We lend folding bicycles to traders and couriers in the city. They need a cargo trailer that drives and brakes itself behind the bicycle, so that an untrained rider can haul goods without feeling them.

1. Volume: 20 a year, from a small light-vehicle workshop with one welder and one sewing bench. There is no money for steel moulds.
2. Payload 120 kg. Empty mass at most 40 kg.
3. Goods travel in 400 x 300 mm crates, lashed down, loaded by hand and kept out of the rain.
4. Fully loaded, the rider should feel no pull on the level or on slopes up to 3 %. The trailer must also manage short 8 % ramps alone. On steeper hills the rider may help.
5. Continuous drive power 250 W, with no drive above 25 km/h. One hour at full power per charge. We own chargers for 38.4 V lithium iron phosphate packs.
6. Use: 300 hours a year, in all weathers.
7. The trailer brakes when the bicycle brakes, also with a flat battery.
8. It mounts on the left end of the bicycle's rear axle: M10 x 1, standing out up to 20 mm, 210 mm above the road. The dropout's outer face is 66 mm left of the wheel's middle.
9. The bicycle must be able to turn 80 degrees left and 35 degrees right, and to fall over without tipping the trailer.
10. Width at most 900 mm for our gates, height at most 1,150 mm so that drivers behind see the rider. The tail may be at most 1,600 mm behind the bicycle's axle. At least 100 mm of ground clearance.
11. Tyres 50-355 with Schrader valves, which we stock.
12. A red rear lamp and reflector.
13. Cost: 4,500 euros for parts and labour.

---

**What the load asks of the drive**

I allow 36 kg for the trailer, so 156 kg rolls, or 1,530 N. Rolling resistance is taken as 0.8 %, and the wheel radius is 228 mm.

- 3 % slope: 1,530 x 0.038 = 58 N, or 13.3 N m at the wheel.
- 8 % ramp: 1,530 x 0.088 = 135 N, or 31 N m for a short time.
- 250 W against 58 N gives 4.3 m/s, so a loaded 3 % climb runs at about 15 km/h.

**How the trailer knows what the bicycle does**

| Question | Taken | Rejected, and why |
|---|---|---|
| Sensing | A drawbar that slides, held near neutral by the motor | A load cell in a rigid drawbar: with no travel, nothing can pull a brake when the battery is flat |
| Slide guides | Ball bushings | Plain bushes: 80 N on the hitch makes 470 N of bushing load. At a friction of 0.15 that is 70 N, more than the 58 N to be sensed |
| Position reading | Magnet and Hall strip, 1.5 mm apart | A wiper: 2.3 pedal strokes a second for 300 hours is 2.5 million rubs a year |
| Drive | One geared hub motor | The same motor ungeared: 17 / 4.18 = 4.1 N m against 13.3. Two motors double the gears and power electronics, so the cost aim decides for one |
| Tub | Formed sheet | Hand laminate: hours of labour on each tub |

The slide moves 8 mm each way with no spring on it. Beyond that, the carriage on the rod pushes an anchor piece against a spring, up to 28 mm. Polyurethane buffers then give about 6 mm more. The front spring is the stiff one, since it tows when the motor cannot. It reaches about 230 N, enough for the loaded trailer on 14 %. The rear spring ends at 46 N, so that the push goes into the brake.

After 12 mm of push, a driver on the carriage meets a connecting piece and pulls the brake cable. The rear spring then holds only about 24 N. A damper releases the brake slowly. No current is involved.

**A crate in the wrong place**

The load bay is centred over the axle, and a cleat across the deck ends it. Someone will still load the middle of the whole deck, 178 mm ahead of the axle: 1,177 x 178 / 1,060 = 198 N on the hitch, plus the trailer's own nose weight and the effect of a tall load. I size the load path for 280 N. All 120 kg ahead of the cleat would make 1,177 x 432 / 1,060 = 480 N: that part of the deck must be blocked, or the load path sized anew.

- Pull rod, 25 mm, fully extended: 280 x 629 / 1,534 = 115 MPa at the front bushing. That bushing carries about 1,000 N of its 6.7 kN.
- Drawbar, 28 x 2.5 mm, where the reamed 24 mm bore ends: 280 x 480 / 992 = 136 MPa.
- Cross members, 40 x 30 x 3 mm: the slide unit pushes up on the front one with 1,310 N, taken as half at each screw, which gives 655 x 198 / 2,650 = 49 MPa through the screw holes. They are wider than the rails because the drawbar's moment enters at their middles.

**Wheels held from one side**

The tub fills the space between the wheels, so each axle is held only at its inner end. The wheel's middle is 71.5 mm outside the arm on the axle plate. On the right axle's 20 mm seat with its flats, 765 x 71.5 / 774 = 71 MPa under static load.

The right wheel is one aluminium casting of hub, three spokes and rim, on two 6003 bearings. A laced wheel would probably cost less, but needs its own hub and truing. The left rim is bought and laced to the motor shell with 24 spokes.

**Motor and reducer**

A 22-tooth sun drives three 35-tooth planets on a fixed carrier, and these drive a 92-tooth ring in the shell, a ratio of 4.18. The wheel gets 17 N m at 15 A and 34 N m at 30 A. At peak each sun mesh carries 8.13 / (3 x 0.01375) = 197 N, or 197 / (13 x 1.25 x 0.37) = 33 MPa in the acetal teeth. There is no freewheel, because the motor also brakes by regeneration. Two relays part it from the bridge when the key is off, above 28 km/h, or on a position sensor fault.

**A hitch that lets the bicycle fall**

A boss replaces the axle nut. The hitch pitches on it, yaws on an 8 mm pin and rolls in a bronze sleeve. Pitch and roll are free. The boss holds the hitch 15 mm off the dropout to give the tyre more room beside the drawbar in a right turn. The drawbar bows left round the wheel, and a safety strap backs up the hitch.

**Making twenty without moulds**

| Pieces | Material | Process and what it asks |
|---|---|---|
| Rails, members, axle beam | 6061-T6 box tube | Sawn, drilled, welded in a jig; square ends |
| Hoops | 6061-T6 tube | One bend radius, 118 mm |
| Axle arms, driver | Stainless 304 | Laser cut; the driver folded |
| Tub | ASA, 4 mm | Formed on one tool; 3 degrees of side draft |
| Right wheel | A356 | Sand cast, then milled; drafted hub |
| Slide plates, carriage | 6061-T6; side members 7075-T6 | Milled |
| Pull rod | 16MnCr5 | Turned, drilled soft, hardened, ground, chromed |
| Drawbar | 42CrMo4 tube | Bent at 86 mm radius, ends reamed after bending |
| Axles, sun, ring, planet carrier | 42CrMo4 | Turned, then milled, hobbed or broached; the ring's teeth run right through for the broach |
| Planets | Acetal | Turned, hobbed |
| Hub shell and cover, hitch body | 6061-T6 | Turned, the hitch body milled; anodised |
| Electronics box | PA12 | Printed, so bosses and ears cost no tool |
| Canopy, windows | Fabric, PET film | Cut flat, sewn |
| Deck | Plywood, 9 mm | Routed, varnished |

The motor's stator and magnets, the brake, damper, bearings, battery, lamp and connectors are bought.

**Leads and brake cable**

The axles stand still, so no lead crosses a turning joint: the motor lead leaves through the hollow axle. The sealed box sits under the deck. Its motor lead passes a gland, and all others plug in from outside. The brake cable leaves the slide unit at its front, turns back along the left rail and goes down through a grommet in the tub to the caliper. The 38.4 V, 10 Ah pack sits behind the axle, with a 20 A fuse and a key switch in the tub's rear wall.

**Building and servicing it**

Weld the frame, then hang the closed electronics box, the battery tray and the bench-built slide unit. Add the hoops. Pass the tub's nose over the rod and swing its tail up. Fit wheels, brake and drawbar, then battery, deck and canopy. Charging needs no tools. The pack suits 38.4 V chargers, but the socket takes 4 A at most. Question to the buyer: what current and plug do yours have? Replacing the battery means taking off the canopy, lashing eyes, cleat and deck, which I accept for a low, protected pack.

**Check against the brief**

| Need | Verdict |
|---|---|
| 120 kg payload | To be tested; the stresses above are static, without bumps; fatigue of welds, axle shoulders and cast wheel has to be worked out first |
| Mass 40 kg | Estimated at 33 kg; to be weighed |
| Crates | Met for one stack: bay 468 mm long, 330 mm clear between the rear lashing eyes, doorway 456 mm wide |
| Rain | To be tested; the front flap is taped at its sides only |
| No pull to 3 %; 8 % ramps | Torque on 3 % met (17 against 13.3 N m), up to about 15 km/h, above which the rider helps: 25 km/h would take 58 x 6.94 = 403 W against the 250 allowed. Question to the buyer: is 15 km/h enough there? On 8 %, 34 against 31 N m is too close with mass and rolling resistance guessed: to be measured, and if short, the gear ratio must rise. Feel to be tested. The controller eases off if the bridge gets hot |
| 250 W, 25 km/h | To be tested; both are limits set in the controller |
| One hour | 250 W at 75 % efficiency needs 333 of 384 Wh; to be tested |
| 300 h a year | Position sensing has no rubbing contact; acetal gear life to be tested, after a fatigue sum at running heat; corrosion to be tested too |
| Braking without current | Missed: the slide pulls the brake without current, but on the left wheel only, which isn't safe enough to lend out; stopping distance to be tested |
| Axle mount | Fit met: M10 x 1, 24 mm deep, at 210 mm, its foot 66 mm left of the wheel's middle; the bicycle axle's strength must still be calculated |
| Turning | Left met: 90 degrees. Right not shown: at 35 degrees the drawbar is only about 25 mm from the wheel's middle plane, so a 50 mm tyre would touch. Question to the buyer: how wide is the bicycle's tyre? If near that, the drawbar must bow wider |
| Bicycle falling | Joints are free; to be tried |
| Width, height, tail | Met: 777 and 1,037 mm; tail at most 1,430 mm, with the slide fully drawn out |
| Clearance | Met: 118 mm under the drawbar, about 110 under the slack strap |
| Tyres, lamp | Met: both rims seat 355 mm tyres and have 8.5 mm holes for Schrader valves; the red lamp includes a reflector |
| 4,500 euros | Not costed, nor are the welder's and sewing bench's hours for 20 a year, both due before release; one motor, no steel moulds and flat-cut parts serve it |

The main trade-off is driving and braking on the left wheel only. At peak torque, 149 x 336 / 1,060 = 47 N pushes sideways on the hitch. Hard braking is worse: at a grip of 0.7, 765 x 0.7 x 336 / 1,060 = 170 N can push the bicycle's rear wheel aside. No trailer is lent out before the right wheel has a disc brake as well, pulled equally by the slide, and the stopping distance is measured. The model doesn't have this second brake. Still to be worked out are:

- The disc's seat: the cast hub has only 5 mm of metal round its bearing, too little for six M5 screws on a 44 mm circle, so the casting needs a flange.
- The caliper: the left one, turned round to fit the right side, would lie ahead of the axle and hit the axle plate. It takes one of the other hand, or another mount.
- The pull: a balance piece between the slide and two wires gives each caliper half the force. Whether that brakes hard enough has to be tried.
- The second cable's way to the right wheel.

design.py (build123d, millimetres) builds the pieces and their assembly, and ends with product, the parts list, where each made piece names the folder of its shop programs. Its other words: bodies: what moves as one, the first standing still; joins: how the copies of a body hold; joints: a tree, each at 0 in the pose drawn; holds_by: the pair that keeps a setting, or hand, or load; stops: copies that meet at the end of a range; couples: gears, screws, belts and cables; followers: pushed along until they touch; rolls: how it runs on the floor; springs: their two ends; cables: drawn only; order: each copy with the way it comes from, and how far; show: about six seconds of the product at work; stands: false if it is held, hung or bolted down; mounted: what a wall, door or bench holds; slack: loose by nature, but captive; along: threaded on before the wire is fixed; flexes: a piece that bends as the hinge; carries: the load of its use; yearly: how many are made in a year; spec: the ratings, loads, sizes and flows of such a product; drives: what moves each axis; tools: tool points with their payload. Part 1 of 4:

FILE: design.py
"""Self-driving bicycle trailer. X points forward, Y to the left; the origin lies on the floor under the axle."""
import math
from functools import cache

from build123d import *


ALUMINIUM, SHEET, AXLE_STEEL = "aluminium 6061-T6", "aluminium 5052-H32", "alloy steel 42CrMo4"
STAINLESS, FREE_STAINLESS, HARD_ALUMINIUM = "stainless steel 304", "stainless steel 303", "aluminium 7075-T6"

# ---------------------------------------------------------------- stance
WHEEL_R, TRACK = 228, 673
NOSE_DOWN = 5  # on a small-wheeled bicycle
BODY = Location((0, 0, WHEEL_R), (0, NOSE_DOWN, 0))  # the chassis' own frame, on the axle
SIDES = (-1, 1)  # right, left

# ---------------------------------------------------------------- canopy; outlines are corners (x, z, radius)
CLOTH, FILM = 1, 0.5
HOOD_BEND = 130
HOOD = [(-312, 402), (-340, 527, 80), (-298, 612, 150), (-248, 1052, HOOD_BEND), (120, 1004, HOOD_BEND), (352, 938, HOOD_BEND), (672, 288, 50), (665, 245)]
HOOD_HALF, RIDGE_R, RIDGE_LAP = 254, 38, 18
CHEEK_Y = 290
CHEEK_INSET = CLOTH + RIDGE_R - math.sqrt(RIDGE_R**2 - (CHEEK_Y - HOOD_HALF) ** 2)
REAR_EDGE = [(-144, 442, 6), (-135, 520, 90), (-180, 670, 250), (-179, 830, 200), (-146, 905)]  # of the hood's side opening
FRONT_EDGE = [(-78, 940), (60, 917, 400), (246, 868, 80), (449, 508, 90), (453, 369, 8), (548, 303, 200), (615, 266, 60)]
BINDING_W, BINDING_T = 11, 2
PATCH_AT, PATCH_R = (20, 599), 52
STRIP_REAR, STRIP_FRONT = [(-25, 630), (-120, 880)], [(31, 652), (-106, 992)]  # edges of the slanting strip
STRIP_CROSSING = 140  # direction in which its rear edge crosses the ridge
PIPING_D = 4
HEM = [(-140, 472, 0), (60, 468, 600), (290, 404, 700), (480, 322, 300), (570, 248, 4), (558, 305)]
REAR_PANE = [(-152, 636, 10), (-30, 624, 5), (-128, 882, 6), (-158, 815, 120), (-163, 740, 300)]
FRONT_PANE = [(24, 648, 5), (72, 606, 20), (260, 542, 300), (438, 484, 12), (258, 838, 60), (80, 892, 400), (-80, 928, 6)]
PANE_LAP = 8  # seam allowance of the films
SCREEN_Z, SCREEN_HALF = (866, 316), (220, 200)  # upper and lower edge
FLAP_HALF, FLAP_LAP, FLAP_OPEN = 246, 14, 150  # the front flap carries the windscreen
TAPE_W, TAPE_T, HINGE_W = 16, 1, 12  # hook-and-loop tapes and the hinge tape under the flap
BACK_PANE_Z, BACK_PANE_HALF = (660, 900), 220
PRESS_STUDS, PRESS_STUD_D = [(-170, 503), (505, 397)], 28
LACE_X, LACE_PITCH, LACE_D, LACE_TURN = -137, 79, 4, 6
LACE_LOW = [440, 434, 428, 414, 396, 376, 354, 322, 284, 240]  # heights of the buttons on the tub
LACE_HIGH = [508, 506, 498, 480, 458, 430, 396, 350, 298]  # and on the cloth
NOSE_CORD_Y, NOSE_CORD_Z = 225, 158
BUTTON_NECK, BUTTON_HEAD, BUTTON_PIN = 7, 11, 4  # neck and pin

# ---------------------------------------------------------------- tub
RIM_Z, RIM_SLOPE = 496, 15  # the rim lies under the cloth
TUB = Location((0, 0, RIM_Z), (0, RIM_SLOPE, 0))
TUB_HALF, TUB_WALL, TUB_DRAFT, TUB_EDGE = 288.5, 4, 3, 30
TUB_REAR, TUB_NOSE = [(-303, 620), (-303, 405, 100)], [(623, 236, 60), (655, 348)]
PAN_Z, FLOOR_Z = -8, -60  # in the chassis' frame, as is the next line
TUB_BOTTOM = [(-228, PAN_Z, 45), (-38, PAN_Z, 20), (14, FLOOR_Z, 45), (492, FLOOR_Z, 90)]
CREASE, CREASE_ANGLE, CREASE_R = [(-40, 470), (480, 150)], 3.5, 150
NOTCH_X, NOTCH_Z, NOTCH_R = (-30, 114), 50, 8  # round the axle plates
SLOT_W, SLOT_L, SLOT_R = 58, 52, 12  # for the drawbar, seen square to the rim
SHIELD_R, SHIELD_LOW, SHIELD_T = 100, 28, 1  # behind the brake disc

# ---------------------------------------------------------------- chassis, in its own frame
TUBE, TUBE_WALL, MEMBER_W = 30, 3, 40  # the cross members are wider: the drawbar's moment enters the frame at their middles
RAIL_X, RAIL_Y, RAIL_Z = (-215, 590), 235, 70  # its ends, and its middle line
UNDER, OVER = RAIL_Z - TUBE / 2, RAIL_Z + TUBE / 2
SENSOR_X, SENSOR_Z, END_X = 345, -12, 90  # the sensor unit's middle, and its end plates from there
MEMBER_X, END_MEMBER_X = (35, SENSOR_X - END_X, SENSOR_X + END_X), (RAIL_X[0] + TUBE / 2, RAIL_X[1] - TUBE / 2)
MEMBER_HALF, BEAM_AT, VENT = RAIL_Y - TUBE / 2, (78, -29), 8
RIVET_NUT_D, RIVET_NUT_L = 7, 13
DECK_X, DECK_HALF, DECK_T, DECK_SCREWS_Y, DECK_GRIP = (-235, 592), 238, 9, 130, (-160, 90, 26)  # the grip: x, length, width
CLEAT, CLEAT_T, CLEAT_HALF, CLEAT_HOLE_AT = 40, 3, 230, 22  # an angle across the deck: it ends the load bay, whose middle lies over the axle
EYE_Y, EYE_D, EYE_L, EYE_NUT = 175, 8, 30, (11, 17)  # lashing eyes in the bay's corners; their rivet nuts
HOOP_D, HOOP_WALL, HOOP_Y = 20, 1.5, 251
HOOP_FEET_X, HOOP_KNEES_Z = (-163, 538), (720, 480)
FOOT_T, FOOT_HALF, FOOT_LOW, FOOT_SLOT, FOOT_PRONG, FOOT_SCREWS = 6, 25, -12, (28, 66), 7, 15  # along and across the hoop, from between the two screws
BRACE_AT = (70, 110)  # the cross tubes, along the roof from its two rear corners
TUB_SPACER, BEAM_SCREWS_Y = BEAM_AT[1] - TUBE / 2 - FLOOR_Z - TUB_WALL, 190

# ---------------------------------------------------------------- axle plates and arms
PLATE_Y, PLATE_T, ARM_T = RAIL_Y + TUBE / 2, 10, 5
AXLE_PLATE = [(NOTCH_X[0] + 2, 80, 5), (NOTCH_X[0] + 2, -12, 25), (20, -58, 25), (NOTCH_X[1] - 2, -58, 8), (NOTCH_X[1] - 2, 80, 5)]
NOTCH = [(NOTCH_X[0], -75), (NOTCH_X[1], -75), (NOTCH_X[1], NOTCH_Z, NOTCH_R), (NOTCH_X[0], NOTCH_Z, NOTCH_R)]
ARM_SCREWS = [(36, 0), (98, 0)]
AXLE_ARM = [(-19, 18, 17), (-19, -18, 17), (110, -12, 11), (110, 12, 11)]
AXLE_SEAT, AXLE_FLATS, AXLE_THREAD = 20, 17, (16, 1.5)
SPEED_AT = (38, 30)

# ---------------------------------------------------------------- wheels; z runs outward from a wheel's middle
RIM_IN, RIM_BED, BEAD_R, RIM_OUT, RIM_HALF = 168, 171, 177.5, 183.5, 14.5  # ETRTO 25-355
CAST_RIM_IN, CAST_RIM_HALF, BEAD_HALF = 162, 15.5, 12.5  # the right rim spans from spoke to spoke
TYRE_R, TYRE_WALL, VALVE_D = 23.8, 2.5, 8  # Schrader valve
ARM_FACE = PLATE_Y + PLATE_T + ARM_T - TRACK / 2
PLATE_BACK = PLATE_Y - TRACK / 2
AXLE_TIP, THREAD_END = PLATE_BACK - 21, PLATE_BACK - 2.5
AXLE_END = [(7, AXLE_TIP), (8, AXLE_TIP + 1), (8, THREAD_END), (6.85, THREAD_END), (6.85, PLATE_BACK + 1), (9.4, PLATE_BACK + 1), (9.98, PLATE_BACK + 1.6), (9.98, ARM_FACE), (14.5, ARM_FACE), (15, ARM_FACE + 0.5)]
HUB_Z, HUB_R, HUB_BORE, WHEEL_BEARING = 32, 24, 28, (17, 35, 10)  # 6003
SEAT_PRESS = 0.01  # off the radius of a seat whose ring turns with it, N7
SPIDER_TURN = 65 + NOSE_DOWN
SPIDER_ARM = [(8, 44, 34), (24, 36, 33), (42, 26, 30), (62, 24, 27), (105, 31, 23), (145, 39, 21), (152, 41, 21)]  # radius, width, depth
SPIDER_CUFF = [(147, 43, 24), (168, 47, 24)]  # where a spoke meets the rim
STUB_TIP = HUB_Z - 1.5
STUB_AXLE = [(0, AXLE_TIP), *AXLE_END, (15, -62), (11, -48), (11, 1 - HUB_Z), (8.5, 1 - HUB_Z), (8.5, STUB_TIP - 0.5), (8, STUB_TIP), (0, STUB_TIP)]
HUB_SPACER_Z = HUB_Z - 1 - WHEEL_BEARING[2]
HUB_SPACER = [(8.6, -HUB_SPACER_Z), (11, -HUB_SPACER_Z), (11, HUB_SPACER_Z), (8.6, HUB_SPACER_Z)]
SPOKES, SPOKE_D, SPOKE_R, SPOKE_LEAD, SPOKE_HOLE, FLANGE_Z = 24, 2, 77.5, 10, 2.6, (25, 28)  # the left wheel is laced round the motor

# ---------------------------------------------------------------- hub motor
MODULE, SUN_TEETH, PLANET_TEETH, RING_TEETH, BACKLASH = 1.25, 22, 35, 92, 0.12
PLANET_R, GEAR_Z = MODULE * (SUN_TEETH + PLANET_TEETH) / 2, (26, 40)
DISC_Z, DISC_T, DISC_R, DISC_HOLES_R, DISC_THREAD = -56, 2, 80, 22, 9.5  # six-bolt disc mount, M5 on 44
INNER_BEARING_Z, OUTER_BEARING_Z, SHELL_FLOOR = -41, 53, -29
SHELL_R, RING_R, COVER_HOLES_R, COVER_FACE = 71.5, 68, 63, 51
CABLE_BORE, WIRE_SLOT, STATOR_KEY = 8, (8, 13, -22), (6, 10, -8)  # width, length, middle; key DIN 6885
PHASE_D, CORE_D, CORE_HOLE = 2.5, 1.3, 4  # the phase cores leave the axle side by side through the slot, the Hall lead through a hole opposite
COUPLER_L = (18, 26)  # socket and plug of the motor lead
CARRIER_SEAT, CARRIER_FLATS = 15, 12.2  # the flats take 42 N m
STATOR_END, ROTOR_BEARING_Z, CARRIER_Z = -2, 3, (41, 47, 52.8)
MOTOR_AXLE = [(CABLE_BORE / 2, AXLE_TIP), *AXLE_END, (15, -64), (12.5, -64), (12.5, INNER_BEARING_Z), (10, INNER_BEARING_Z), (10, STATOR_END), (9.5, STATOR_END), (9.5, -0.7), (10, -0.7),
              (10, 0.5), (9.5, 1), (8.8, 1), (8.8, ROTOR_BEARING_Z), (7.5, ROTOR_BEARING_Z), (7.5, 52.6), (7.1, OUTER_BEARING_Z), (6, OUTER_BEARING_Z), (6, 60.5), (5.5, 61),
              (0, 61), (0, -16.6), (CABLE_BORE / 2, -19)]
HUB_SHELL = [(16.5, DISC_Z), (27.5, DISC_Z), (28, DISC_Z + 0.5), (28, -43), (40, -35), (64, -33), (69, -FLANGE_Z[1]), (83, -FLANGE_Z[1]), (83, -FLANGE_Z[0]), (62, -FLANGE_Z[0]), (62, 9), (SHELL_R, 9),
             (SHELL_R, FLANGE_Z[0]), (83, FLANGE_Z[0]), (83, FLANGE_Z[1]), (SHELL_R, FLANGE_Z[1]), (SHELL_R, 45.5), (SHELL_R - 0.5, 46), (RING_R + 0.7, 46), (RING_R, 44.6), (RING_R, GEAR_Z[0]),
             (58.5, GEAR_Z[0]), (58.5, SHELL_FLOOR), (21.5, SHELL_FLOOR), (21 - SEAT_PRESS, SHELL_FLOOR - 0.5), (21 - SEAT_PRESS, INNER_BEARING_Z),
             (15, INNER_BEARING_Z), (15, -50), (16, -50), (16, DISC_Z + 0.8)]
SEAL_GROOVE = (66.85, 42, 44.2)  # for an O-ring 133 x 1.5
HUB_COVER = [(0, 65), (17, 65), (22, 57), (54, 52.5), (57, COVER_FACE), (SHELL_R - 0.5, COVER_FACE), (SHELL_R, COVER_FACE - 0.5), (SHELL_R, 46.2), (RING_R - 0.03, 46.2), (RING_R - 0.03, SEAL_GROOVE[2]),
             (SEAL_GROOVE[0], SEAL_GROOVE[2]), (SEAL_GROOVE[0], SEAL_GROOVE[1]), (RING_R - 0.03, SEAL_GROOVE[1]), (RING_R - 0.03, GEAR_Z[1] + 0.5), (RING_R - 0.5, GEAR_Z[1]), (59.2, GEAR_Z[1]), (59.2, 45),
             (50, 48.5), (15, 48.5), (15, 52), (14 - SEAT_PRESS, OUTER_BEARING_Z), (14 - SEAT_PRESS, 61), (10, 61), (10, 62), (0, 62)]
ROTOR_FACE, ROTOR_VENTS = 24, (36, 16)  # circle, diameter
ROTOR_DISC = [(10.5, 1.5), (14.5, 1.5), (15, 2), (15, 17), (17, 19), (53, 19), (53.47, 19.5), (53.47, 22.5), (57, 22.5), (57, ROTOR_FACE), (12.5, ROTOR_FACE),
              (12 - SEAT_PRESS / 2, ROTOR_FACE - 0.5), (12 - SEAT_PRESS / 2, ROTOR_BEARING_Z), (10.5, ROTOR_BEARING_Z)]
SUN_TIP = MODULE * (SUN_TEETH / 2 + 1)
SUN_BLANK = [(9.6, 13.1), (11.6, 13.1), (12.035, 14), (12.035, ROTOR_FACE), (SUN_TIP, ROTOR_FACE), (SUN_TIP, 40.5), (8.8, 40.5), (8.8, 13.9)]
ROTOR_SLEEVE = [(7.55, 13), (8.55, 13), (8.55, CARRIER_Z[0]), (7.55, CARRIER_Z[0])]
PLANET_TIP, PLANET_BEARING_Z = MODULE * (PLANET_TEETH / 2 + 1), (29.5, 36.5)
PLANET_SEAT, PLANET_GROOVE = 10.96, (11.35, PLANET_BEARING_Z[0] - 1.1, PLANET_BEARING_Z[0])  # for a snap ring SB 22: warm acetal loses its grip
PLANET_BLANK = [(11.5, GEAR_Z[0] + 0.5), (PLANET_TIP, GEAR_Z[0] + 0.5), (PLANET_TIP, GEAR_Z[1] - 0.5), (9, GEAR_Z[1] - 0.5), (9, PLANET_BEARING_Z[1]),
                (PLANET_SEAT, PLANET_BEARING_Z[1]), (PLANET_SEAT, PLANET_GROOVE[2]), PLANET_GROOVE[::2], PLANET_GROOVE[:2], (PLANET_SEAT, PLANET_GROOVE[1]), (PLANET_SEAT, GEAR_Z[0] + 1)]
PIN_GROOVE = (3.8, PLANET_BEARING_Z[0] - 0.9, PLANET_BEARING_Z[0])  # for a circlip DIN 471 8 x 0.8, which goes on over the pin's end
PLANET_PIN = [(0, 27), (3.6, 27), (4, 27.4), (4, PIN_GROOVE[1]), PIN_GROOVE[:2], (PIN_GROOVE[0], PIN_GROOVE[2]), (4, PIN_GROOVE[2]), (4, PLANET_BEARING_Z[1]), (6, PLANET_BEARING_Z[1]), (6, CARRIER_Z[0]),
              (4.02, CARRIER_Z[0]), (4.02, CARRIER_Z[1] - 0.6), (3.7, CARRIER_Z[1]), (0, CARRIER_Z[1])]
CARRIER = [(6, CARRIER_Z[0]), (44.5, CARRIER_Z[0]), (45, CARRIER_Z[0] + 0.5), (45, CARRIER_Z[1] - 0.5), (44.5, CARRIER_Z[1]), (13, CARRIER_Z[1]), (13, CARRIER_Z[2] - 0.8), (9, CARRIER_Z[2] - 0.8),
           (8.6, CARRIER_Z[2]), (6, CARRIER_Z[2])]
CARRIER_VENTS = (29, 20)
RING_PILOT = MODULE * (RING_TEETH / 2 - 1) - 0.25
RING_BLANK = [(RING_PILOT, GEAR_Z[0]), (RING_R - 0.7, GEAR_Z[0]), (RING_R - 0.03, GEAR_Z[0] + 0.7), (RING_R - 0.03, GEAR_Z[1]), (RING_PILOT, GEAR_Z[1])]
BOARD_T, HALL_Z, HALL_R, HALL_SPAN, HALL_SCREWS, HALL_LEAD_R = 1.6, -23, (15.5, 56), 62, (22, 42), 35
STATOR_FACE, SADDLE_AT, SADDLE_T = HALL_Z + BOARD_T, (9, -21), 1.5  # a saddle holds the phase cores on the stator's face, 3.8 from the turning shell
CALIPER_AT, CALIPER_TURN, IS_MOUNT = 73, 228, (39.9, 78.1, 51)  # IS 2000 rear mount: two M6 so far from the axle and so far apart, 15.5 from the disc's seat
LEVER_L, LEVER_SWING, BRAKE_CABLE_Y = 38, 24, 222

# ---------------------------------------------------------------- sensor unit, from the middle of its rod
SENSOR = BODY * Pos(SENSOR_X, 0, SENSOR_Z)
FREE_TRAVEL, BRAKE_GAP, TRAVEL = 8, 12, 28  # under 2.8 kN the buffers give 6 more, for which tracks, damper and position sensor have room
END_T, INNER_HALF, SIDE_T, SIDE_Z, COVER_T = 12, 35, 10, (-30, 60), 1.5
END_Z = (BEAM_AT[1] - TUBE / 2 - SENSOR_Z, UNDER - SENSOR_Z)
END_IN, END_OUT = END_X - END_T / 2, END_X + END_T / 2
SIDE_SCREWS_Z, SIDE_DOWEL_Z, HANG_Y, COVER_SCREWS_X = (0, 40), -22, 22, 66
# 280 N on the hitch tilt the rod 0.2 degrees in the front bushing and load it with 950 N; the bushings align themselves by 0.5 degrees
BUSHING_D, BUSHING_L, ROD_HOLE = 40, 58, 30
HOUSING_SPIGOT, HOUSING_FLANGE, HOUSING_R, HOUSING_HOLES_R = (22, 2.5), (32, 5), 23.5, 27.5  # radius, length
HOUSING_SEAT = BUSHING_L + 0.2 - HOUSING_SPIGOT[1]
HOUSING_L = HOUSING_SEAT + 2.3
HOUSING = [(BUSHING_D / 2 + 0.5, 0.1 - HOUSING_SPIGOT[1]), (HOUSING_SPIGOT[0] - 0.42, 0.1 - HOUSING_SPIGOT[1]), (HOUSING_SPIGOT[0] - 0.02, 0.5 - HOUSING_SPIGOT[1]), (HOUSING_SPIGOT[0] - 0.02, 0),
           (HOUSING_FLANGE[0], 0), (HOUSING_FLANGE[0], HOUSING_FLANGE[1] - 0.5), (HOUSING_FLANGE[0] - 0.5, HOUSING_FLANGE[1]), (HOUSING_R, HOUSING_FLANGE[1]), (HOUSING_R, HOUSING_L - 1), (HOUSING_R - 1, HOUSING_L),
           (17, HOUSING_L), (17, HOUSING_SEAT), (BUSHING_D / 2, HOUSING_SEAT), (BUSHING_D / 2, 0.6 - HOUSING_SPIGOT[1])]
ROD_D, ROD_X, ROD_SPIGOT, DRAWBAR_X, DRAWBAR_BOLTS_X = 25, (-190, 236), 23.95, 192, (206, 225)
PULL_ROD = [(0, ROD_X[0]), (ROD_D / 2 - 1, ROD_X[0]), (ROD_D / 2, ROD_X[0] + 1), (ROD_D / 2, DRAWBAR_X - 3), (ROD_SPIGOT / 2, DRAWBAR_X - 1), (ROD_SPIGOT / 2, ROD_X[1] - 1), (ROD_SPIGOT / 2 - 1, ROD_X[1]), (0, ROD_X[1])]
CARRIAGE_HALF, CARRIAGE_Y, CARRIAGE_Z, CARRIAGE_SCREWS_X = 20, 30, (-18, 29), (-4, 12)
ROLLER, TRACK_W, TRACK_DEPTH, TRACK_L = (6, 19, 6), 19.1, 7, 92  # 626
CROSS_HOLE = 8  # the roller pins are tight in the carriage and reach on into the rod, where its bending stress is nil
ROLLER_PIN = [(0, -28), (3.5, -28), (3.96, -27.2), (3.96, -17), (4.01, -16.5), (4.01, 0), (4.8, 0), (4.8, 5.5), (3.003, 5.5), (3.003, 11.1), (2.6, 11.5), (0, 11.5)]
# the position sensor lies flush in the left side member, and reads a magnet on the carriage across an air gap
POSITION_Z, POSITION_W, POSITION_T, POSITION_X = 23, 10, 5, (-56, 40)  # its recess
POSITION_LEAD_X, POSITION_HOLE = -51, 5
MAGNET_SCREW, MAGNET_HEAD = (5, 10), (8, 3.5)  # thread and length; across the flats, and high
# an anchor runs by two ears in the side members, stops on both, and never touches the rod
ANCHOR_X, ANCHOR_T, ANCHOR_R, ANCHOR_HOLE, ANCHOR_EAR, ANCHOR_PLAY = CARRIAGE_HALF + FREE_TRAVEL, 8, 28, 28, 28, 0.2
WAY_DEPTH, WAY_END, WAY_RELIEF = 3, 66, 2
SPRING_SEAT = (39.5, 2)  # diameter and depth, in anchors and end plates
SPRING_X = (ANCHOR_X + ANCHOR_T - SPRING_SEAT[1], END_IN + SPRING_SEAT[1])
END_SPRING = dict(wire=2.5, outer=39, coils=6, free=66, fitted=SPRING_X[1] - SPRING_X[0])  # behind, 19 to 46 N: the push works the brake
TOW_SPRING = dict(wire=3.5, outer=39, coils=3.5, free=56, fitted=SPRING_X[1] - SPRING_X[0])  # in front, 39 to 234 N: the loaded trailer on 14 %, with no help
BUFFER = (42, 56, END_IN - ANCHOR_X - ANCHOR_T - TRAVEL + FREE_TRAVEL)  # bore, outside, length
DAMPER_Z, DAMPER_NOSE, DAMPER_THREAD, DAMPER_STROKE = 44, -86, (14, 1.5), 25
DRIVER_T, DRIVER_W, DRIVER_TOP = 3, 20, 54
CONNECTOR_L, PINCH_AT, WIRE_D, SLEEVE_D = 24, 5, 1.6, 5
CONNECTOR_X = -CARRIAGE_HALF - BRAKE_GAP
CONNECTING_PIECE = [(0, 0), (7.5, 0), (8, 0.5), (8, CONNECTOR_L - 0.5), (7.5, CONNECTOR_L), (0, CONNECTOR_L)]
RETURN_SPRING = dict(wire=0.8, outer=10, coils=6, free=36, fitted=CONNECTOR_X - CONNECTOR_L - DAMPER_NOSE)

# ---------------------------------------------------------------- drawbar and hitch
DRAWBAR_D, DRAWBAR_WALL, DRAWBAR_BEND, DRAWBAR_STRAIGHT = 28, 2.5, 86, 126
DRAWBAR_BORE, DRAWBAR_DEPTHS = 24, (46, 32)  # both ends are reamed after bending; the plugs stay 15 or more short of the bends
DRAWBAR_KNEE, DRAWBAR_WRIST, DRAWBAR_END = (745, 280, 112), 904, (990, 100, 176)
STRAP_AT, STRAP_D, CHAINSTAY = 0.72, 6, (1130, 55, 208)  # the safety strap's eye, along the drawbar's third run; where the strap goes round the bicycle's frame
HITCH = Location(DRAWBAR_END)
YAW_RANGE = (-45, 90)  # roll and pitch are free, so that the bicycle can lean or fall over at any yaw
SLEEVE_SCREWS_X, SLEEVE_FACE = -15, 6
ROLL_SLEEVE = [(6, -30), (ROD_SPIGOT / 2 - 0.5, -30), (ROD_SPIGOT / 2, -29.5), (ROD_SPIGOT / 2, 0), (DRAWBAR_D / 2, 0), (DRAWBAR_D / 2, SLEEVE_FACE - 0.5), (DRAWBAR_D / 2 - 0.5, SLEEVE_FACE), (6.6, SLEEVE_FACE), (6, SLEEVE_FACE - 0.6)]
YAW_X, YAW_PIN_D, TONGUE_W, TONGUE_T = 40, 8, 20, 14
KNUCKLE_RELIEF, KNUCKLE_WAIST = (3, -32.7, -30.1), (5.4, SLEEVE_SCREWS_X - 4, SLEEVE_SCREWS_X + 4)  # the waist clears the screws' tips
KNUCKLE_BLANK = [(0, -44), (3.2, -44), (4, -43.2), (4, KNUCKLE_RELIEF[1]), KNUCKLE_RELIEF[:2], (KNUCKLE_RELIEF[0], KNUCKLE_RELIEF[2]), (5.6, KNUCKLE_RELIEF[2]), (5.97, KNUCKLE_RELIEF[2] + 0.4),
                 (5.97, KNUCKLE_WAIST[1]), KNUCKLE_WAIST[:2], KNUCKLE_WAIST[::2], (5.97, KNUCKLE_WAIST[2]),
                 (5.97, SLEEVE_FACE), (12.5, SLEEVE_FACE), (12.5, YAW_X + TONGUE_W / 2 + 0.5), (0, YAW_X + TONGUE_W / 2 + 0.5)]
PITCH_AT, FORK_Y, FORK_Z, FORK_X, PITCH_BORE = (30, 34), (-19, 11), 15, -13, 23
HITCH_BODY = [(FORK_X, -FORK_Z, 2), (24, -FORK_Z, 8), (48, 16, 20), (48, 52, 17.5), (12, 52, 17.5), (12, FORK_Z + 2, 6), (6, FORK_Z, 6), (FORK_X, FORK_Z, 2)]
FORK_GAP, STOP_D = TONGUE_T + 0.2, 5
BOSS_L = FORK_Y[1] - FORK_Y[0] + 0.1
BOSS_GROOVE = (9.5, BOSS_L, BOSS_L + 1.3)
BOSS_FOOT = -15  # it stands off the dropout, so that the tyre clears the drawbar in a right turn
BOSS_THREAD, BOSS_FLATS, BOSS_COLLAR = (10, 1, 24), 24, (15.5, 3)  # the boss is the bicycle's left axle nut: M10 x 1, and how deep
HITCH_BOSS = [(0, BOSS_FOOT), (BOSS_COLLAR[0], BOSS_FOOT), (BOSS_COLLAR[0], 0), (9.98, 0), (9.98, BOSS_GROOVE[1]), BOSS_GROOVE[:2], (BOSS_GROOVE[0], BOSS_GROOVE[2]), (9.98, BOSS_GROOVE[2]), (9.98, BOSS_L + 3),
              (9.5, BOSS_L + 3.5), (0, BOSS_L + 3.5)]
YAW_PIN = [(0, -37), (3, -37), (3.97, -36), (3.97, 0), (7, 0), (7, 3), (6, 4), (0, 4)]
CLIP_HOLE = (2, -31.1)

# ---------------------------------------------------------------- battery and electronics
BATTERY_X, BATTERY = -108, (143, 280, 74)
TRAY_T, TRAY_L, TRAY_HALF, TRAY_EDGE, TRAY_LIP, TRAY_SCREWS_X, TRAY_NUTS_Y = 2.5, 139, 200, 248, 22, 42, 182
TRAY_Z, LIP_L = PAN_Z + TUB_WALL, 360
STRAP_W, STRAP_STUDS_Y, PAD_T, PAD_SQUEEZE = 40, 160, 4, 1
BOX_AT, BOX, BOX_WALL, BOX_RIM = (145, 133, -6), (180, 150, 50), 3, 9  # the middle of its underside
EAR_Y, EAR_W, EAR_H = 68, 14, 18
LID_T, GASKET_T, GASKET_SQUEEZE, LID_SCREWS_X, LID_BOSS = 2, 3, 1, (-80, 0, 80), 8
# the motor lead is a pigtail through a gland; all other leads plug in from outside. Wall, y, z, thread
PORTS = {"motor": (-1, 46, 22, 16), "supply": (-1, 14, 18, 20), "speed": (-1, -24, 22, 8), "lamp": (-1, -47, 22, 8), "sensor": (1, -42, 22, 8)}
POWER_PORT, SIGNAL_PORT = (26, 14, 12, 24, 44), (12, 10, 9, 11, 30)  # the socket's flange and its lengths inside and outside; the plug's diameter and length
POST_H, POST_INSET = 6, 4
DRIVE_BOARD, DRIVE_AT, CONTROL_BOARD, CONTROL_AT = (130, 76), (18, 30), (100, 52), (33, -42)
BATTERY_PLUG_Y, MOTOR_PLUG_Y, DRIVE_LINK = -16, 14, (33, -33)
SUPPLY_PINS, PHASE_PINS = (16.4, 7.2, 2, 2.7), (16, 7, 3, 2.7)  # XT60PW and MR60PW: from the edge, pitch, count, hole
CONTROL_LINK, HALL_PLUG, SPEED_PLUG, LAMP_PLUG, SLIDE_PLUG = (18, 21), (-30, 21), (-45, 3), (-45, -11), (5, -19)
PANEL_Z, SWITCH_Y, FUSE_Y, CHARGE_Y, CHARGE_FUSE_Y = 274, 120, 170, -120, -170
LAMP_Z, LAMP_STUDS, LAMP_NECK = 288, 50, 8  # a carrier lamp: two M5, 50 apart
BRACKET_Z, BRACKET_SCREWS_Z, BRACKET_W, BRACKET_T = (374, 334, 272), 356, 76, 2.5  # top, bend and bottom: it holds the lamp upright
SLEEVE_HOLE = 10


# ================================================================ helpers
def turns(points, radii):
    """For each inner corner of a polyline: where its rounding begins, its middle, where it ends, and the angle turned."""
    out = []
    for a, b, c, r in zip(points, points[1:], points[2:], radii):
        u, v = (b - a).normalized(), (c - b).normalized()
        angle = math.acos(max(-1, min(1, u.dot(v))))
        reach = r * math.tan(angle / 2)
        middle = b + (v - u).normalized() * r * (1 / math.cos(angle / 2) - 1) if r else b
        out.append((b - u * reach, middle, b + v * reach, math.degrees(angle)))
    return out


def path(points, radii):
    """A wire of lines and tangent arcs."""
    points, edges = [Vector(p) for p in points], []
    here = points[0]
    for start, middle, end, _ in turns(points, radii):
        if (start - here).length > 1e-6:
            edges.append(Edge.make_line(here, start))
        if (end - start).length > 1e-6:
            edges.append(Edge.make_three_point_arc(start, middle, end))
        here = end
    return Wire([*edges, Edge.make_line(here, points[-1])] if (points[-1] - here).length > 1e-6 else edges)


def radius(corner):
    return corner[2] if len(corner) > 2 else 0


def outline(corners):
    """A face from its corners (u, v, radius)."""
    points = [Vector(c[0], c[1]) for c in corners]
    start = turns([points[-1], points[0], points[1]], [radius(corners[0])])[0][2]
    face = Face(path([start, *points[1:], points[0], start] if radius(corners[0]) else [*points, start], [radius(c) for c in [*corners[1:], corners[0]]]))
    return face if face.normal_at().Z > 0 else -face


def shifted(corners, by, closed=False):
    """The same corners, moved sideways to the left of their direction."""
    points, out = [Vector(c[0], c[1]) for c in corners], []
    for k, p in enumerate(points):
        u = (p - points[k - 1]).normalized() if k or closed else (points[1] - p).normalized()
        v = (points[(k + 1) % len(points)] - p).normalized() if k < len(points) - 1 or closed else u
        q = p + Vector(-u.Y - v.Y, u.X + v.X) * by / (1 + u.dot(v))
        r = radius(corners[k])
        out.append((q.X, q.Y, max(r - math.copysign(1, u.cross(v).Z) * by, 0) if r else 0))
    return out


def band(corners, a, b):
    """The strip between two sideways shifts of a line of corners."""
    return outline([*shifted(corners, a), *shifted(corners, b)[::-1]])


def polar(r, degrees):
    return r * math.cos(math.radians(degrees)), r * math.sin(math.radians(degrees))


def crossing(a, b, c, d):
    """Where the line from a to b meets that from c to d."""
    u, v, w = Vector(b[0] - a[0], b[1] - a[1]), Vector(d[0] - c[0], d[1] - c[1]), Vector(c[0] - a[0], c[1] - a[1])
    t = w.cross(v).Z / u.cross(v).Z
    return a[0] + t * u.X, a[1] + t * u.Y


def at_height(a, b, z):
    return crossing(a, b, (0, z), (1, z))


def seen_from(frame, point):
    """A point of the product, in a frame of its own."""
    return (frame.inverse() * Location(point)).position


def placed(frame, *point):
    """A point of a frame, in the product."""
    return (frame * Location(point)).position


def way(frame, *direction):
    return placed(frame, *direction) - frame.position


def facing(at, z, x=None):
    """The place of a piece whose own Z points along z."""
    return Location(Plane(origin=at, z_dir=z, x_dir=x) if x else Plane(origin=at, z_dir=z))


def drill(at, along, d, depth, tap=0, tap_depth=0, point=True):
    """A drilled hole in the piece that is being built; a tapped one is drawn at the thread's diameter."""
    place = Plane(origin=at, z_dir=along)
    cutters = [Solid.make_cylinder(d / 2, depth, place)]
    if point:
        cutters.append(Solid.make_cone(d / 2, 0, d / 2 / math.tan(math.radians(59)), place.offset(depth)))
    if tap:
        cutters.append(Solid.make_cylinder(tap / 2, tap_depth, place))
    for cutter in cutters:
        add(cutter, mode=Mode.SUBTRACT)


def sheet_of(face, thickness):
    with BuildPart() as piece:
        extrude(face, amount=thickness, dir=(0, 0, 1))
    return piece.part


def turned(profile):
    """A round piece from its half section: corners (radius, z, rounding)."""
    with BuildPart() as piece:
        with BuildSketch(Plane.XZ):
            add(outline(profile))
        revolve(axis=Axis.Z)
    return piece.part


def swept(points, radii, d, wall=0):
    """A cord, rod or tube along lines and arcs."""
    line = path(points, radii)
    with BuildPart() as piece:
        with BuildSketch(Plane(origin=line @ 0, z_dir=line % 0)):
            Circle(d / 2)
            if wall:
                Circle(d / 2 - wall, mode=Mode.SUBTRACT)
        sweep(path=line)
    return piece.part


def upright(side, y, thickness):
    """The place of a flat piece drawn in (x, z), with its inner face at that distance from the middle."""
    return Location((0, y + thickness if side > 0 else -y, 0), (90, 0, 0))


# ================================================================ canopy
HEM_SLOPE = math.degrees(math.atan2(HOOD[0][1] - HOOD[-1][1], HOOD[-1][0] - HOOD[0][0]))
RIDGE = Location((HOOD[0][0], 0, HOOD[0][1]), (0, HEM_SLOPE, 0))  # the plane in which the hood ends


def hood_line(inset):
    """The hood's outline further in, from hem to hem."""
    line = shifted(HOOD, -inset)
    return [crossing(*line[:2], HOOD[0], HOOD[-1]), *line[1:-1], crossing(*line[-2:], HOOD[0], HOOD[-1])]


def hood_plane(a, b, z):
    """The outside of the hood's straight run from a to b, at height z; its X runs with the outline, its Y to the left."""
    x = at_height(a, b, z)[0]
    return Plane(origin=(x, 0, z), x_dir=(b[0] - a[0], 0, b[1] - a[1]), z_dir=(a[1] - b[1], 0, b[0] - a[0]))


SCREEN = hood_plane(HOOD[5], HOOD[6], SCREEN_Z[0])
SCREEN_L = (hood_plane(HOOD[5], HOOD[6], SCREEN_Z[1]).origin - SCREEN.origin).length
SCREEN_PANE = [(0, -SCREEN_HALF[0], 6), (SCREEN_L, -SCREEN_HALF[1], 6), (SCREEN_L, SCREEN_HALF[1], 6), (0, SCREEN_HALF[0], 6)]
DOORWAY = [(0, -SCREEN_HALF[0] - PANE_LAP, 6), (SCREEN_L, -SCREEN_HALF[0] - PANE_LAP, 6), (SCREEN_L, SCREEN_HALF[0] + PANE_LAP, 6), (0, SCREEN_HALF[0] + PANE_LAP, 6)]
FLAP, FLAP_X = Location(SCREEN.offset(2 * TAPE_T)), (-FLAP_LAP, SCREEN_L + FLAP_LAP)
TAPES = [Location(SCREEN) * Pos(SCREEN_L / 2 + FLAP_LAP / 2, s * (FLAP_HALF - TAPE_W / 2)) for s in SIDES]
BACK = hood_plane(HOOD[2], HOOD[3], BACK_PANE_Z[0])
BACK_L = (hood_plane(HOOD[2], HOOD[3], BACK_PANE_Z[1]).origin - BACK.origin).length
BACK_PANE = [(0, -BACK_PANE_HALF, 40), (BACK_L, -BACK_PANE_HALF, 40), (BACK_L, BACK_PANE_HALF, 40), (0, BACK_PANE_HALF, 40)]
CHEEK_LINE = hood_line(CHEEK_INSET)
REAR_HEM = [CHEEK_LINE[0], *REAR_EDGE]
FRONT_HEM = [*FRONT_EDGE, (CHEEK_LINE[-1][0] - 4, CHEEK_LINE[-1][1])]
LACE_TOP = [(LACE_X + LACE_PITCH * (k + 0.5), z) for k, z in enumerate(LACE_HIGH)]
LACE_FOOT = [(LACE_X + LACE_PITCH * k, z) for k, z in enumerate(LACE_LOW)]
LACE_Y = CHEEK_Y + LACE_D / 2 + 1.5


def make_hood_panel():
    """Back, roof and front in one length of cloth; the trailer is loaded through the doorway in its front."""
    with BuildPart() as panel:
        with BuildSketch(Plane.XZ):
            add(band(HOOD, 0, -CLOTH))
        extrude(amount=HOOD_HALF, both=True)
        for plane, pane in ((SCREEN, DOORWAY), (BACK, BACK_PANE)):
            with BuildSketch(plane):
                add(outline(pane))
            extrude(amount=2 * CLOTH, both=True, mode=Mode.SUBTRACT)
    return panel.part


def make_front_flap():
    with BuildPart() as flap:
        with BuildSketch():
            with Locations((sum(FLAP_X) / 2, 0)):
                RectangleRounded(FLAP_X[1] - FLAP_X[0], 2 * FLAP_HALF, 3)
            add(outline(SCREEN_PANE), mode=Mode.SUBTRACT)
        extrude(amount=CLOTH)
    return flap.part


def make_flap_hinge():
    """Tape, folded double; one edge is sewn to the hood, the other to the flap."""
    return sheet_of(Rectangle(HINGE_W, 2 * FLAP_HALF), 2 * TAPE_T)


def make_closing_tape():
    return sheet_of(Rectangle(SCREEN_L + FLAP_LAP, TAPE_W), TAPE_T)


@cache
def ridge_pad(inset):
    """The hood's room, with round shoulders, in the frame of its hem; it runs on below the hem."""
    line = shifted(HOOD, -inset)
    ends = [at_height(*line[:2], line[0][1] - 40), *line[1:-1], at_height(*line[-2:], line[-1][1] - 40)]
    corners = [(p.X, p.Z, radius(c)) for c in ends for p in [seen_from(RIDGE, (c[0], 0, c[1]))]]
    with BuildPart() as pad:
        with BuildSketch(Plane.XZ):
            add(outline(corners))
        extrude(amount=HOOD_HALF + RIDGE_R + CLOTH - inset, both=True)
        shoulders = [e for e in pad.edges() if abs(e.center().Y) > 1 and e.center().Z > -20]
        fillet(shoulders, RIDGE_R + CLOTH - inset)
    return pad.part


def ridge_band(side):
    """A bias strip, eased round the hood's shoulder between its panel and a cheek."""
    with BuildPart() as strip:
        add(ridge_pad(CLOTH))
        add(ridge_pad(2 * CLOTH), mode=Mode.SUBTRACT)
        with Locations((500, side * (HOOD_HALF - RIDGE_LAP + CHEEK_Y) / 2, 500)):
            Box(1400, CHEEK_Y - HOOD_HALF + RIDGE_LAP, 1000, mode=Mode.INTERSECT)
    return strip.part


def make_right_ridge_band():
    return ridge_band(-1)


def make_left_ridge_band():
    return ridge_band(1)


def make_cheek():
    """The hood's side, with the slanting strip and its round patch."""
    with BuildPart() as cheek:
        with BuildSketch():
            add(outline([*CHEEK_LINE, *FRONT_HEM[::-1], STRIP_FRONT[0], PATCH_AT, *STRIP_REAR, *REAR_EDGE[::-1]]))
            with Locations(PATCH_AT):
                Circle(PATCH_R)
            with Locations(*PRESS_STUDS):
                Circle(BUTTON_PIN / 2, mode=Mode.SUBTRACT)
        extrude(amount=CLOTH)
    return cheek.part


def make_side_panel():
    line = hood_line(CHEEK_INSET + 5)
    rear, front = at_height(*line[:2], HEM[0][1]), at_height(*line[5:7], HEM[-1][1] + 40)
    with BuildPart() as panel:
        with BuildSketch():
            add(outline([rear, *line[1:6], front, *HEM[::-1]]))
            for pane in (REAR_PANE, FRONT_PANE):
                add(outline(pane), mode=Mode.SUBTRACT)
            with Locations(*LACE_TOP, *PRESS_STUDS):
                Circle(BUTTON_PIN / 2, mode=Mode.SUBTRACT)
        extrude(amount=CLOTH)
    return panel.part


def make_side_window():
    """One film behind both side panes."""
    return sheet_of(outline(shifted([REAR_PANE[0], *FRONT_PANE[1:], *REAR_PANE[3:]], -PANE_LAP, closed=True)), FILM)


def make_windscreen():
    return sheet_of(outline(shifted(SCREEN_PANE, -PANE_LAP, closed=True)), FILM)


def make_rear_window():
    return sheet_of(outline(shifted(BACK_PANE, -PANE_LAP, closed=True)), FILM)


def make_rear_binding():
    """Reflective tape, folded double, along the hood's edge."""
    return sheet_of(band([*REAR_HEM[:-1], at_height(*REAR_HEM[-2:], REAR_HEM[-1][1] - 6)], 0, BINDING_W), BINDING_T)


def make_front_binding():
    start = crossing(*FRONT_HEM[:2], (FRONT_HEM[0][0] + 6, 0), (FRONT_HEM[0][0] + 6, 1))
    return sheet_of(band([start, *FRONT_HEM[1:]], 0, BINDING_W), BINDING_T)


NOSE_WRAP = 60  # degrees that the nose binding follows the shoulders


def nose_line():
    r, reach = RIDGE_R + CLOTH, (RIDGE_R + CLOTH) * math.tan(math.radians(NOSE_WRAP / 2))
    back, out = polar(reach + 3, 90 - NOSE_WRAP)
    return [(-back, -HOOD_HALF - reach - out), (0, -HOOD_HALF - reach, r), (0, HOOD_HALF + reach, r), (-back, HOOD_HALF + reach + out)]


def make_nose_binding():
    with BuildPart() as tape:
        extrude(band(nose_line(), 0, -BINDING_T), amount=BINDING_W)
    return tape.part


def make_tail_binding():
    return sheet_of(Rectangle(BINDING_W, 2 * HOOD_HALF), BINDING_T)


def make_patch_ring():
    return sheet_of(Circle(PATCH_R) - Circle(PATCH_R - BINDING_W), BINDING_T)


def piping(edge, normal):
    """Black cord from one patch up the strip's edge, over the hood where it faces along normal, and down the other side."""
    begin, middle, _, _ = turns([Vector(c[0], c[1]) for c in HOOD[2:5]], [HOOD_BEND])[0]
    centre = begin - Vector(BACK.z_dir.X, BACK.z_dir.Z) * HOOD_BEND
    out, y = Vector(*polar(1, normal)), CHEEK_Y + CLOTH + PIPING_D / 2
    foot, top = Vector(edge[0]) + (Vector(edge[1]) - Vector(edge[0])).normalized() * 12, Vector(edge[1])
    if (top - centre).length > HOOD_BEND / 2:  # the front edge runs on to the roof
        knee, crown = top, top + out * (HOOD_BEND + PIPING_D / 2 - (top - centre).dot(out))
    else:
        knee, crown = Vector(crossing(*edge, tuple(centre), tuple(centre + out))), centre + out * (HOOD_BEND + PIPING_D / 2)
    half = [(p.X, y, p.Y) for p in (foot, knee, crown)]
    return swept([*((x, -w, z) for x, w, z in half), *half[::-1]], [15, y - HOOD_HALF, y - HOOD_HALF, 15], PIPING_D)


def make_rear_piping():
    return piping([STRIP_REAR[0], STRIP_REAR[1]], STRIP_CROSSING)


def make_front_piping():
    return piping(STRIP_FRONT, math.degrees(math.atan2(HOOD[4][0] - HOOD[3][0], HOOD[3][1] - HOOD[4][1])))


def make_press_stud():
    """A cap on a post through cheek and side panel."""
    return turned([(0, -2 * CLOTH), (BUTTON_PIN / 2, -2 * CLOTH), (BUTTON_PIN / 2, 0), (PRESS_STUD_D / 2, 0), (PRESS_STUD_D / 2, 2.5, 2), (PRESS_STUD_D / 4, 4, 20), (0, 4)])


def lace_button(neck, grip):
    """A mushroom on a pin that is riveted behind what it stands on."""
    return turned([(0, -grip), (BUTTON_PIN / 2, -grip), (BUTTON_PIN / 2, 0), (BUTTON_HEAD / 2, 0), (BUTTON_HEAD / 2, 1), (BUTTON_NECK / 2, 1),
                   (BUTTON_NECK / 2, neck), (BUTTON_HEAD / 2, neck), (BUTTON_HEAD / 2, neck + 2, 1.5), (0, neck + 2)])


def make_cloth_button():
    return lace_button(6, CLOTH)

def make_tub_button():
    return lace_button(16, TUB_WALL)


def make_lacing():
    """Shock cord in a zigzag; each turn lies against a button's neck."""
    necks = [placed(TUB, *(at + out * (LACE_Y - at.Y) / out.Y)) for at, out in (tub_side(1, *p) for p in LACE_FOOT)]
    feet = [(p.X, p.Z) for p in necks]
    buttons = [*(Vector(p) for pair in zip(feet, LACE_TOP) for p in pair), Vector(feet[-1]), Vector(feet[-1]) + Vector(14, 12)]
    touch, corners = (BUTTON_NECK + LACE_D) / 2 - 0.3, buttons[:]
    for _ in range(12):
        for k in range(1, len(buttons) - 1):
            u, v = (corners[k] - corners[k - 1]).normalized(), (corners[k + 1] - corners[k]).normalized()
            corners[k] = buttons[k] + (u - v).normalized() * (touch + LACE_TURN * (1 / math.cos(math.acos(u.dot(v)) / 2) - 1))
    corners[0] += (corners[1] - corners[0]).normalized() * BUTTON_NECK / 2
    return swept(corners, [LACE_TURN] * (len(corners) - 2), LACE_D)


# ================================================================ tub
def in_tub(x, z, y=0):
    return seen_from(TUB, (x, y, z))


TUB_LINE = [*TUB_REAR, *((p.X, p.Z, c[2]) for c in TUB_BOTTOM for p in [placed(BODY, c[0], 0, c[1])]), *TUB_NOSE]
CHASSIS_IN_TUB = TUB.inverse() * BODY


def crease_plane(side):
    """Across the crease of a side wall, in the tub's frame: X runs up the wall, Y out of it."""
    a, b = (Vector(p.X, side * (TUB_HALF + p.Z * math.tan(math.radians(TUB_DRAFT))), p.Z) for p in (in_tub(*c) for c in CREASE))
    out = Vector(0, side, -math.tan(math.radians(TUB_DRAFT))).normalized()
    along = (b - a).normalized() * -side
    return Plane(origin=a, x_dir=out.cross(along), z_dir=along)


def tub_side(side, x, z):
    """The point of the tub's side wall that lies at (x, z) of the product, and its normal, in the tub's frame."""
    plane, p, hits = crease_plane(side), in_tub(x, z), []
    for normal in (plane.y_dir, plane.y_dir - plane.x_dir * math.tan(math.radians(CREASE_ANGLE))):
        hits.append((Vector(p.X, (plane.origin - p).dot(normal) / normal.Y, p.Z), normal.normalized()))
    return min(hits, key=lambda hit: abs(hit[0].Y))


def tub_wall(k, z, y=0):
    """The place on the outside of the tub's k-th straight run, at that height; Z points out, Y across."""
    a, b = TUB_LINE[k], TUB_LINE[k + 1]
    return facing((at_height(a, b, z)[0], y, z), (b[1] - a[1], 0, a[0] - b[0]), (b[0] - a[0], 0, b[1] - a[1]))


@cache
def tub_body(inset):
    """The tub's outside, or with its wall as the inset its room; both run on above the rim."""
    corners = [(p.X, p.Z, radius(c)) for c in shifted(TUB_LINE, inset) for p in [in_tub(c[0], c[1])]]
    with BuildPart() as tub:
        with BuildSketch(Plane.XZ):
            add(outline(corners))
        extrude(amount=TUB_HALF + 20, both=True)
        wall = shifted([(600, 0), (0, 0, CREASE_R), polar(600, 180 + CREASE_ANGLE)], inset)
        for side in SIDES:
            with BuildSketch(crease_plane(side)):
                add(outline([*wall, (-600, 80), (600, 80)]))
            extrude(amount=1200, both=True, mode=Mode.SUBTRACT)
        top, creases = tub.faces().sort_by(Axis.Z)[-1], [crease_plane(side).z_dir for side in SIDES]
        bilge = [e for e in tub.edges() if abs(e.center().Y) > 200 and e not in top.edges() and all(abs((e % 0.5).dot(c)) < 0.9999 or e.geom_type != GeomType.LINE for c in creases)]
        fillet(bilge, TUB_EDGE - inset)
    return tub.part


def make_tub():
    with BuildPart() as tub:
        add(tub_body(0))
        add(tub_body(TUB_WALL), mode=Mode.SUBTRACT)
        split(bisect_by=Plane.XY, keep=Keep.BOTTOM)
        for side in SIDES:
            with BuildSketch(Plane(CHASSIS_IN_TUB * upright(side, PLATE_Y - 1, 50))):
                add(outline(NOTCH))
            extrude(amount=50, mode=Mode.SUBTRACT)
        with BuildSketch(Plane(origin=SLOT)):
            RectangleRounded(SLOT_L, SLOT_W, SLOT_R)
        extrude(amount=50, both=True, mode=Mode.SUBTRACT)
        for at, out, d in tub_holes():
            drill(at + out, -out, d, TUB_WALL + 2, point=False)
    return tub.part


def shield_place():
    """On the left wall's lower face, level with the chassis; the origin lies in line with the axle."""
    over = placed(BODY, 0, 0, DISC_R)
    at, out = tub_side(1, over.X, over.Z)
    at, out = placed(TUB, *at), way(TUB, *out)
    back = way(BODY, -1, 0, 0)
    return facing(Vector(0, (at - BODY.position).dot(out) / out.Y, WHEEL_R), out, back - out * back.dot(out))


def make_heat_shield():
    """Bright sheet on the tub's wall, which throws the disc's heat back. Its X points astern."""
    with BuildPart() as shield:
        with BuildSketch() as sheet:
            Circle(SHIELD_R)
            with Locations((0, SHIELD_LOW)):
                Rectangle(2 * SHIELD_R, 2 * SHIELD_R, align=(Align.CENTER, Align.MAX), mode=Mode.SUBTRACT)
            with Locations((2 - NOTCH_X[0], NOTCH_Z + 2)):
                Rectangle(2 * SHIELD_R, SHIELD_R, align=(Align.MAX, Align.MAX), mode=Mode.SUBTRACT)
            fillet(sheet.vertices(), 4)
        extrude(amount=SHIELD_T)
    return shield.part


# ================================================================ standard parts
PITCH = {3: 0.5, 4: 0.7, 5: 0.8, 6: 1, 8: 1.25}
CLEAR = {3: 3.4, 4: 4.5, 5: 5.5, 6: 6.6, 8: 9}


def tapped(at, along, d, depth):
    """A blind thread, drilled three pitches deeper."""
    drill(at, along, d - PITCH[d], depth + 3 * PITCH[d], d, depth)


def ring(bore, outside, height, z=0):
    return turned([(bore / 2, z), (outside / 2, z), (outside / 2, z + height), (bore / 2, z + height)])


def screw(d, length, head, socket):
    """A shank down from z = 0 under a head given as a half section, with a hexagon socket."""
    with BuildPart() as piece:
        add(turned([(0, -length), (0.4 * d, -length), (d / 2, 0.1 * d - length), *head]))
        with BuildSketch(Plane.XY.offset(head[-1][1])):
            RegularPolygon(socket / 2, 6, major_radius=False)
        extrude(amount=-0.4 * d, mode=Mode.SUBTRACT)
    return piece.part


def make_cap_screw(d, length):
    r = {4: 3.5, 5: 4.25, 6: 5}[d]
    return screw(d, length, [(d / 2, 0), (r, 0), (r, 0.9 * d), (0.9 * r, d), (0, d)], d - 1)


def make_button_screw(d, length):
    r = {3: 2.85, 4: 3.8, 5: 4.75, 6: 5.25, 8: 7}[d]
    return screw(d, length, [(d / 2, 0), (r, 0), (r, 0.08 * d), (0.85 * r, 0.3 * d), (0.5 * r, 0.55 * d), (0, 0.55 * d)], 0.62 * d)


def make_countersunk_screw(d, length):
    return screw(d, length, [(d / 2, -0.62 * d), (1.12 * d, 0), (0, 0)], 0.6 * d)


def make_set_screw(d, length):
    return screw(d, length, [(d / 2, 0), (0, 0)], d / 2)


def make_nut(d, flats, height, collar=0):
    with BuildPart() as nut:
        with BuildSketch():
            RegularPolygon(flats / 2, 6, major_radius=False)
        extrude(amount=height)
        if collar:
            Cylinder(0.45 * flats, height + collar, align=(Align.CENTER, Align.CENTER, Align.MIN))
        Cylinder(d / 2, 4 * height, mode=Mode.SUBTRACT)
    return nut.part


def make_dowel(d, length):
    return turned([(0, 0), (0.4 * d, 0), (d / 2, 0.1 * d), (d / 2, length - 0.1 * d), (0.4 * d, length), (0, length)])


def make_bearing(bore, outside, width):
    """Inner ring, and outer ring with balls and seals; their edges are broken."""
    r, c = bore / 2 + 0.16 * (outside - bore), 0.3
    return (turned([(bore / 2 + c, 0), (r, 0), (r, width), (bore / 2 + c, width), (bore / 2, width - c), (bore / 2, c)]),
            turned([(r + 0.25, 0), (outside / 2 - c, 0), (outside / 2, c), (outside / 2, width - c), (outside / 2 - c, width), (r + 0.25, width)]))


def make_circlip(groove, outside, thickness, gap):
    with BuildPart() as clip:
        add(ring(groove, outside, thickness))
        with Locations((outside / 2, 0)):
            Box(outside, gap, 4 * thickness, mode=Mode.SUBTRACT)
    return clip.part


def make_key(width, length):
    return sheet_of(SlotOverall(length, width), width)


def make_eye_bolt(d, length):
    """The collar and ring of DIN 580 on a long shank; the ring lies in XZ."""
    with BuildPart() as bolt:
        add(turned([(0, -length), (0.4 * d, -length), (d / 2, 0.1 * d - length), (d / 2, 0), (1.25 * d, 0), (1.25 * d, 0.3 * d), (0.7 * d, 0.75 * d), (0, 0.75 * d)]))
        with Locations((0, 0, 2.3 * d)):
            Torus(1.75 * d, d / 2, rotation=(90, 0, 0))
    return bolt.part


def make_rivet_nut():
    return ring(5, RIVET_NUT_D, RIVET_NUT_L, -RIVET_NUT_L)


def make_oring(bore, cord):
    with BuildPart() as seal:
        Torus((bore + cord) / 2, cord / 2)
    return seal.part


def make_grommet(hole, bore, wall):
    return turned([(bore / 2, 1.5), (hole / 2 + 1.5, 1.5), (hole / 2 + 1.5, 0), (hole / 2, 0), (hole / 2, -wall), (hole / 2 + 1, -wall), (hole / 2, -wall - 1.5), (bore / 2, -wall - 1.5)])


def make_gland(thread, flats, height, bore):
    with BuildPart() as gland:
        add(turned([(bore / 2, -8), (thread / 2, -8), (thread / 2, 5.5), (0.55 * flats, 5.5), (0.55 * flats, height - 5), (0.4 * flats, height), (bore / 2, height)]))
        add(make_nut(bore, flats, 3.5))
    return gland.part


def coil(wire, outer, fitted, **_):
    """The room that a coil spring takes"""
    return ring(outer - 2 * wire, outer, fitted)


# ================================================================ chassis; a hole is (at, along, diameter, depth)
UP, DOWN, LEFTWARD, RIGHTWARD, AHEAD, ASTERN = Vector(0, 0, 1), Vector(0, 0, -1), Vector(0, 1, 0), Vector(0, -1, 0), Vector(1, 0, 0), Vector(-1, 0, 0)
ONE_WALL = TUBE_WALL + 1
TRAY_SCREWS = [(BATTERY_X + s * TRAY_SCREWS_X, side * RAIL_Y) for side in SIDES for s in SIDES]
EARS = [(x, BOX_AT[1] + s * EAR_Y) for x in MEMBER_X[:2] for s in SIDES]
DECK_HOLES = [((s * y, 0, TUBE / 2), DOWN, d, ONE_WALL) for y, d in ((DECK_SCREWS_Y, RIVET_NUT_D), (EYE_Y, EYE_NUT[0])) for s in SIDES]
EYES = [(x, s * EYE_Y) for x in (END_MEMBER_X[0], MEMBER_X[1]) for s in SIDES]
MEMBER_HOLES = [*(((y, 0, -TUBE / 2), UP, RIVET_NUT_D, ONE_WALL) for _, y in EARS[:2]), *(((s * HANG_Y, 0, -TUBE / 2), UP, CLEAR[6], ONE_WALL) for s in SIDES),
                *(((s * HANG_Y, 0, TUBE / 2), DOWN, 11, ONE_WALL) for s in SIDES), *DECK_HOLES]
BEAM_HOLES = [((s * BEAM_SCREWS_Y, 0, -TUBE / 2), UP, RIVET_NUT_D, ONE_WALL) for s in SIDES]


def box_tube(start, end, holes, wide=TUBE):
    with BuildPart() as tube:
        with BuildSketch(Plane.YZ.offset(start)):
            Rectangle(wide, TUBE)
            Rectangle(wide - 2 * TUBE_WALL, TUBE - 2 * TUBE_WALL, mode=Mode.SUBTRACT)
        extrude(amount=end - start)
        for hole in holes:
            drill(*hole, point=False)
    return tube.part


def make_side_rail():
    return box_tube(*RAIL_X, RAIL_HOLES)


def make_rail_plug():
    bore = TUBE - 2 * TUBE_WALL
    with BuildPart() as plug:
        with BuildSketch():
            RectangleRounded(TUBE, TUBE, 2)
        extrude(amount=2)
        with BuildSketch():
            Rectangle(bore, bore)
            Rectangle(bore - 4, bore - 4, mode=Mode.SUBTRACT)
        extrude(amount=-7)
    return plug.part


def make_cross_member():
    return box_tube(-MEMBER_HALF, MEMBER_HALF, MEMBER_HOLES, MEMBER_W)


def make_end_member():
    return box_tube(-MEMBER_HALF, MEMBER_HALF, DECK_HOLES)


def make_axle_beam():
    return box_tube(-PLATE_Y, PLATE_Y, BEAM_HOLES)
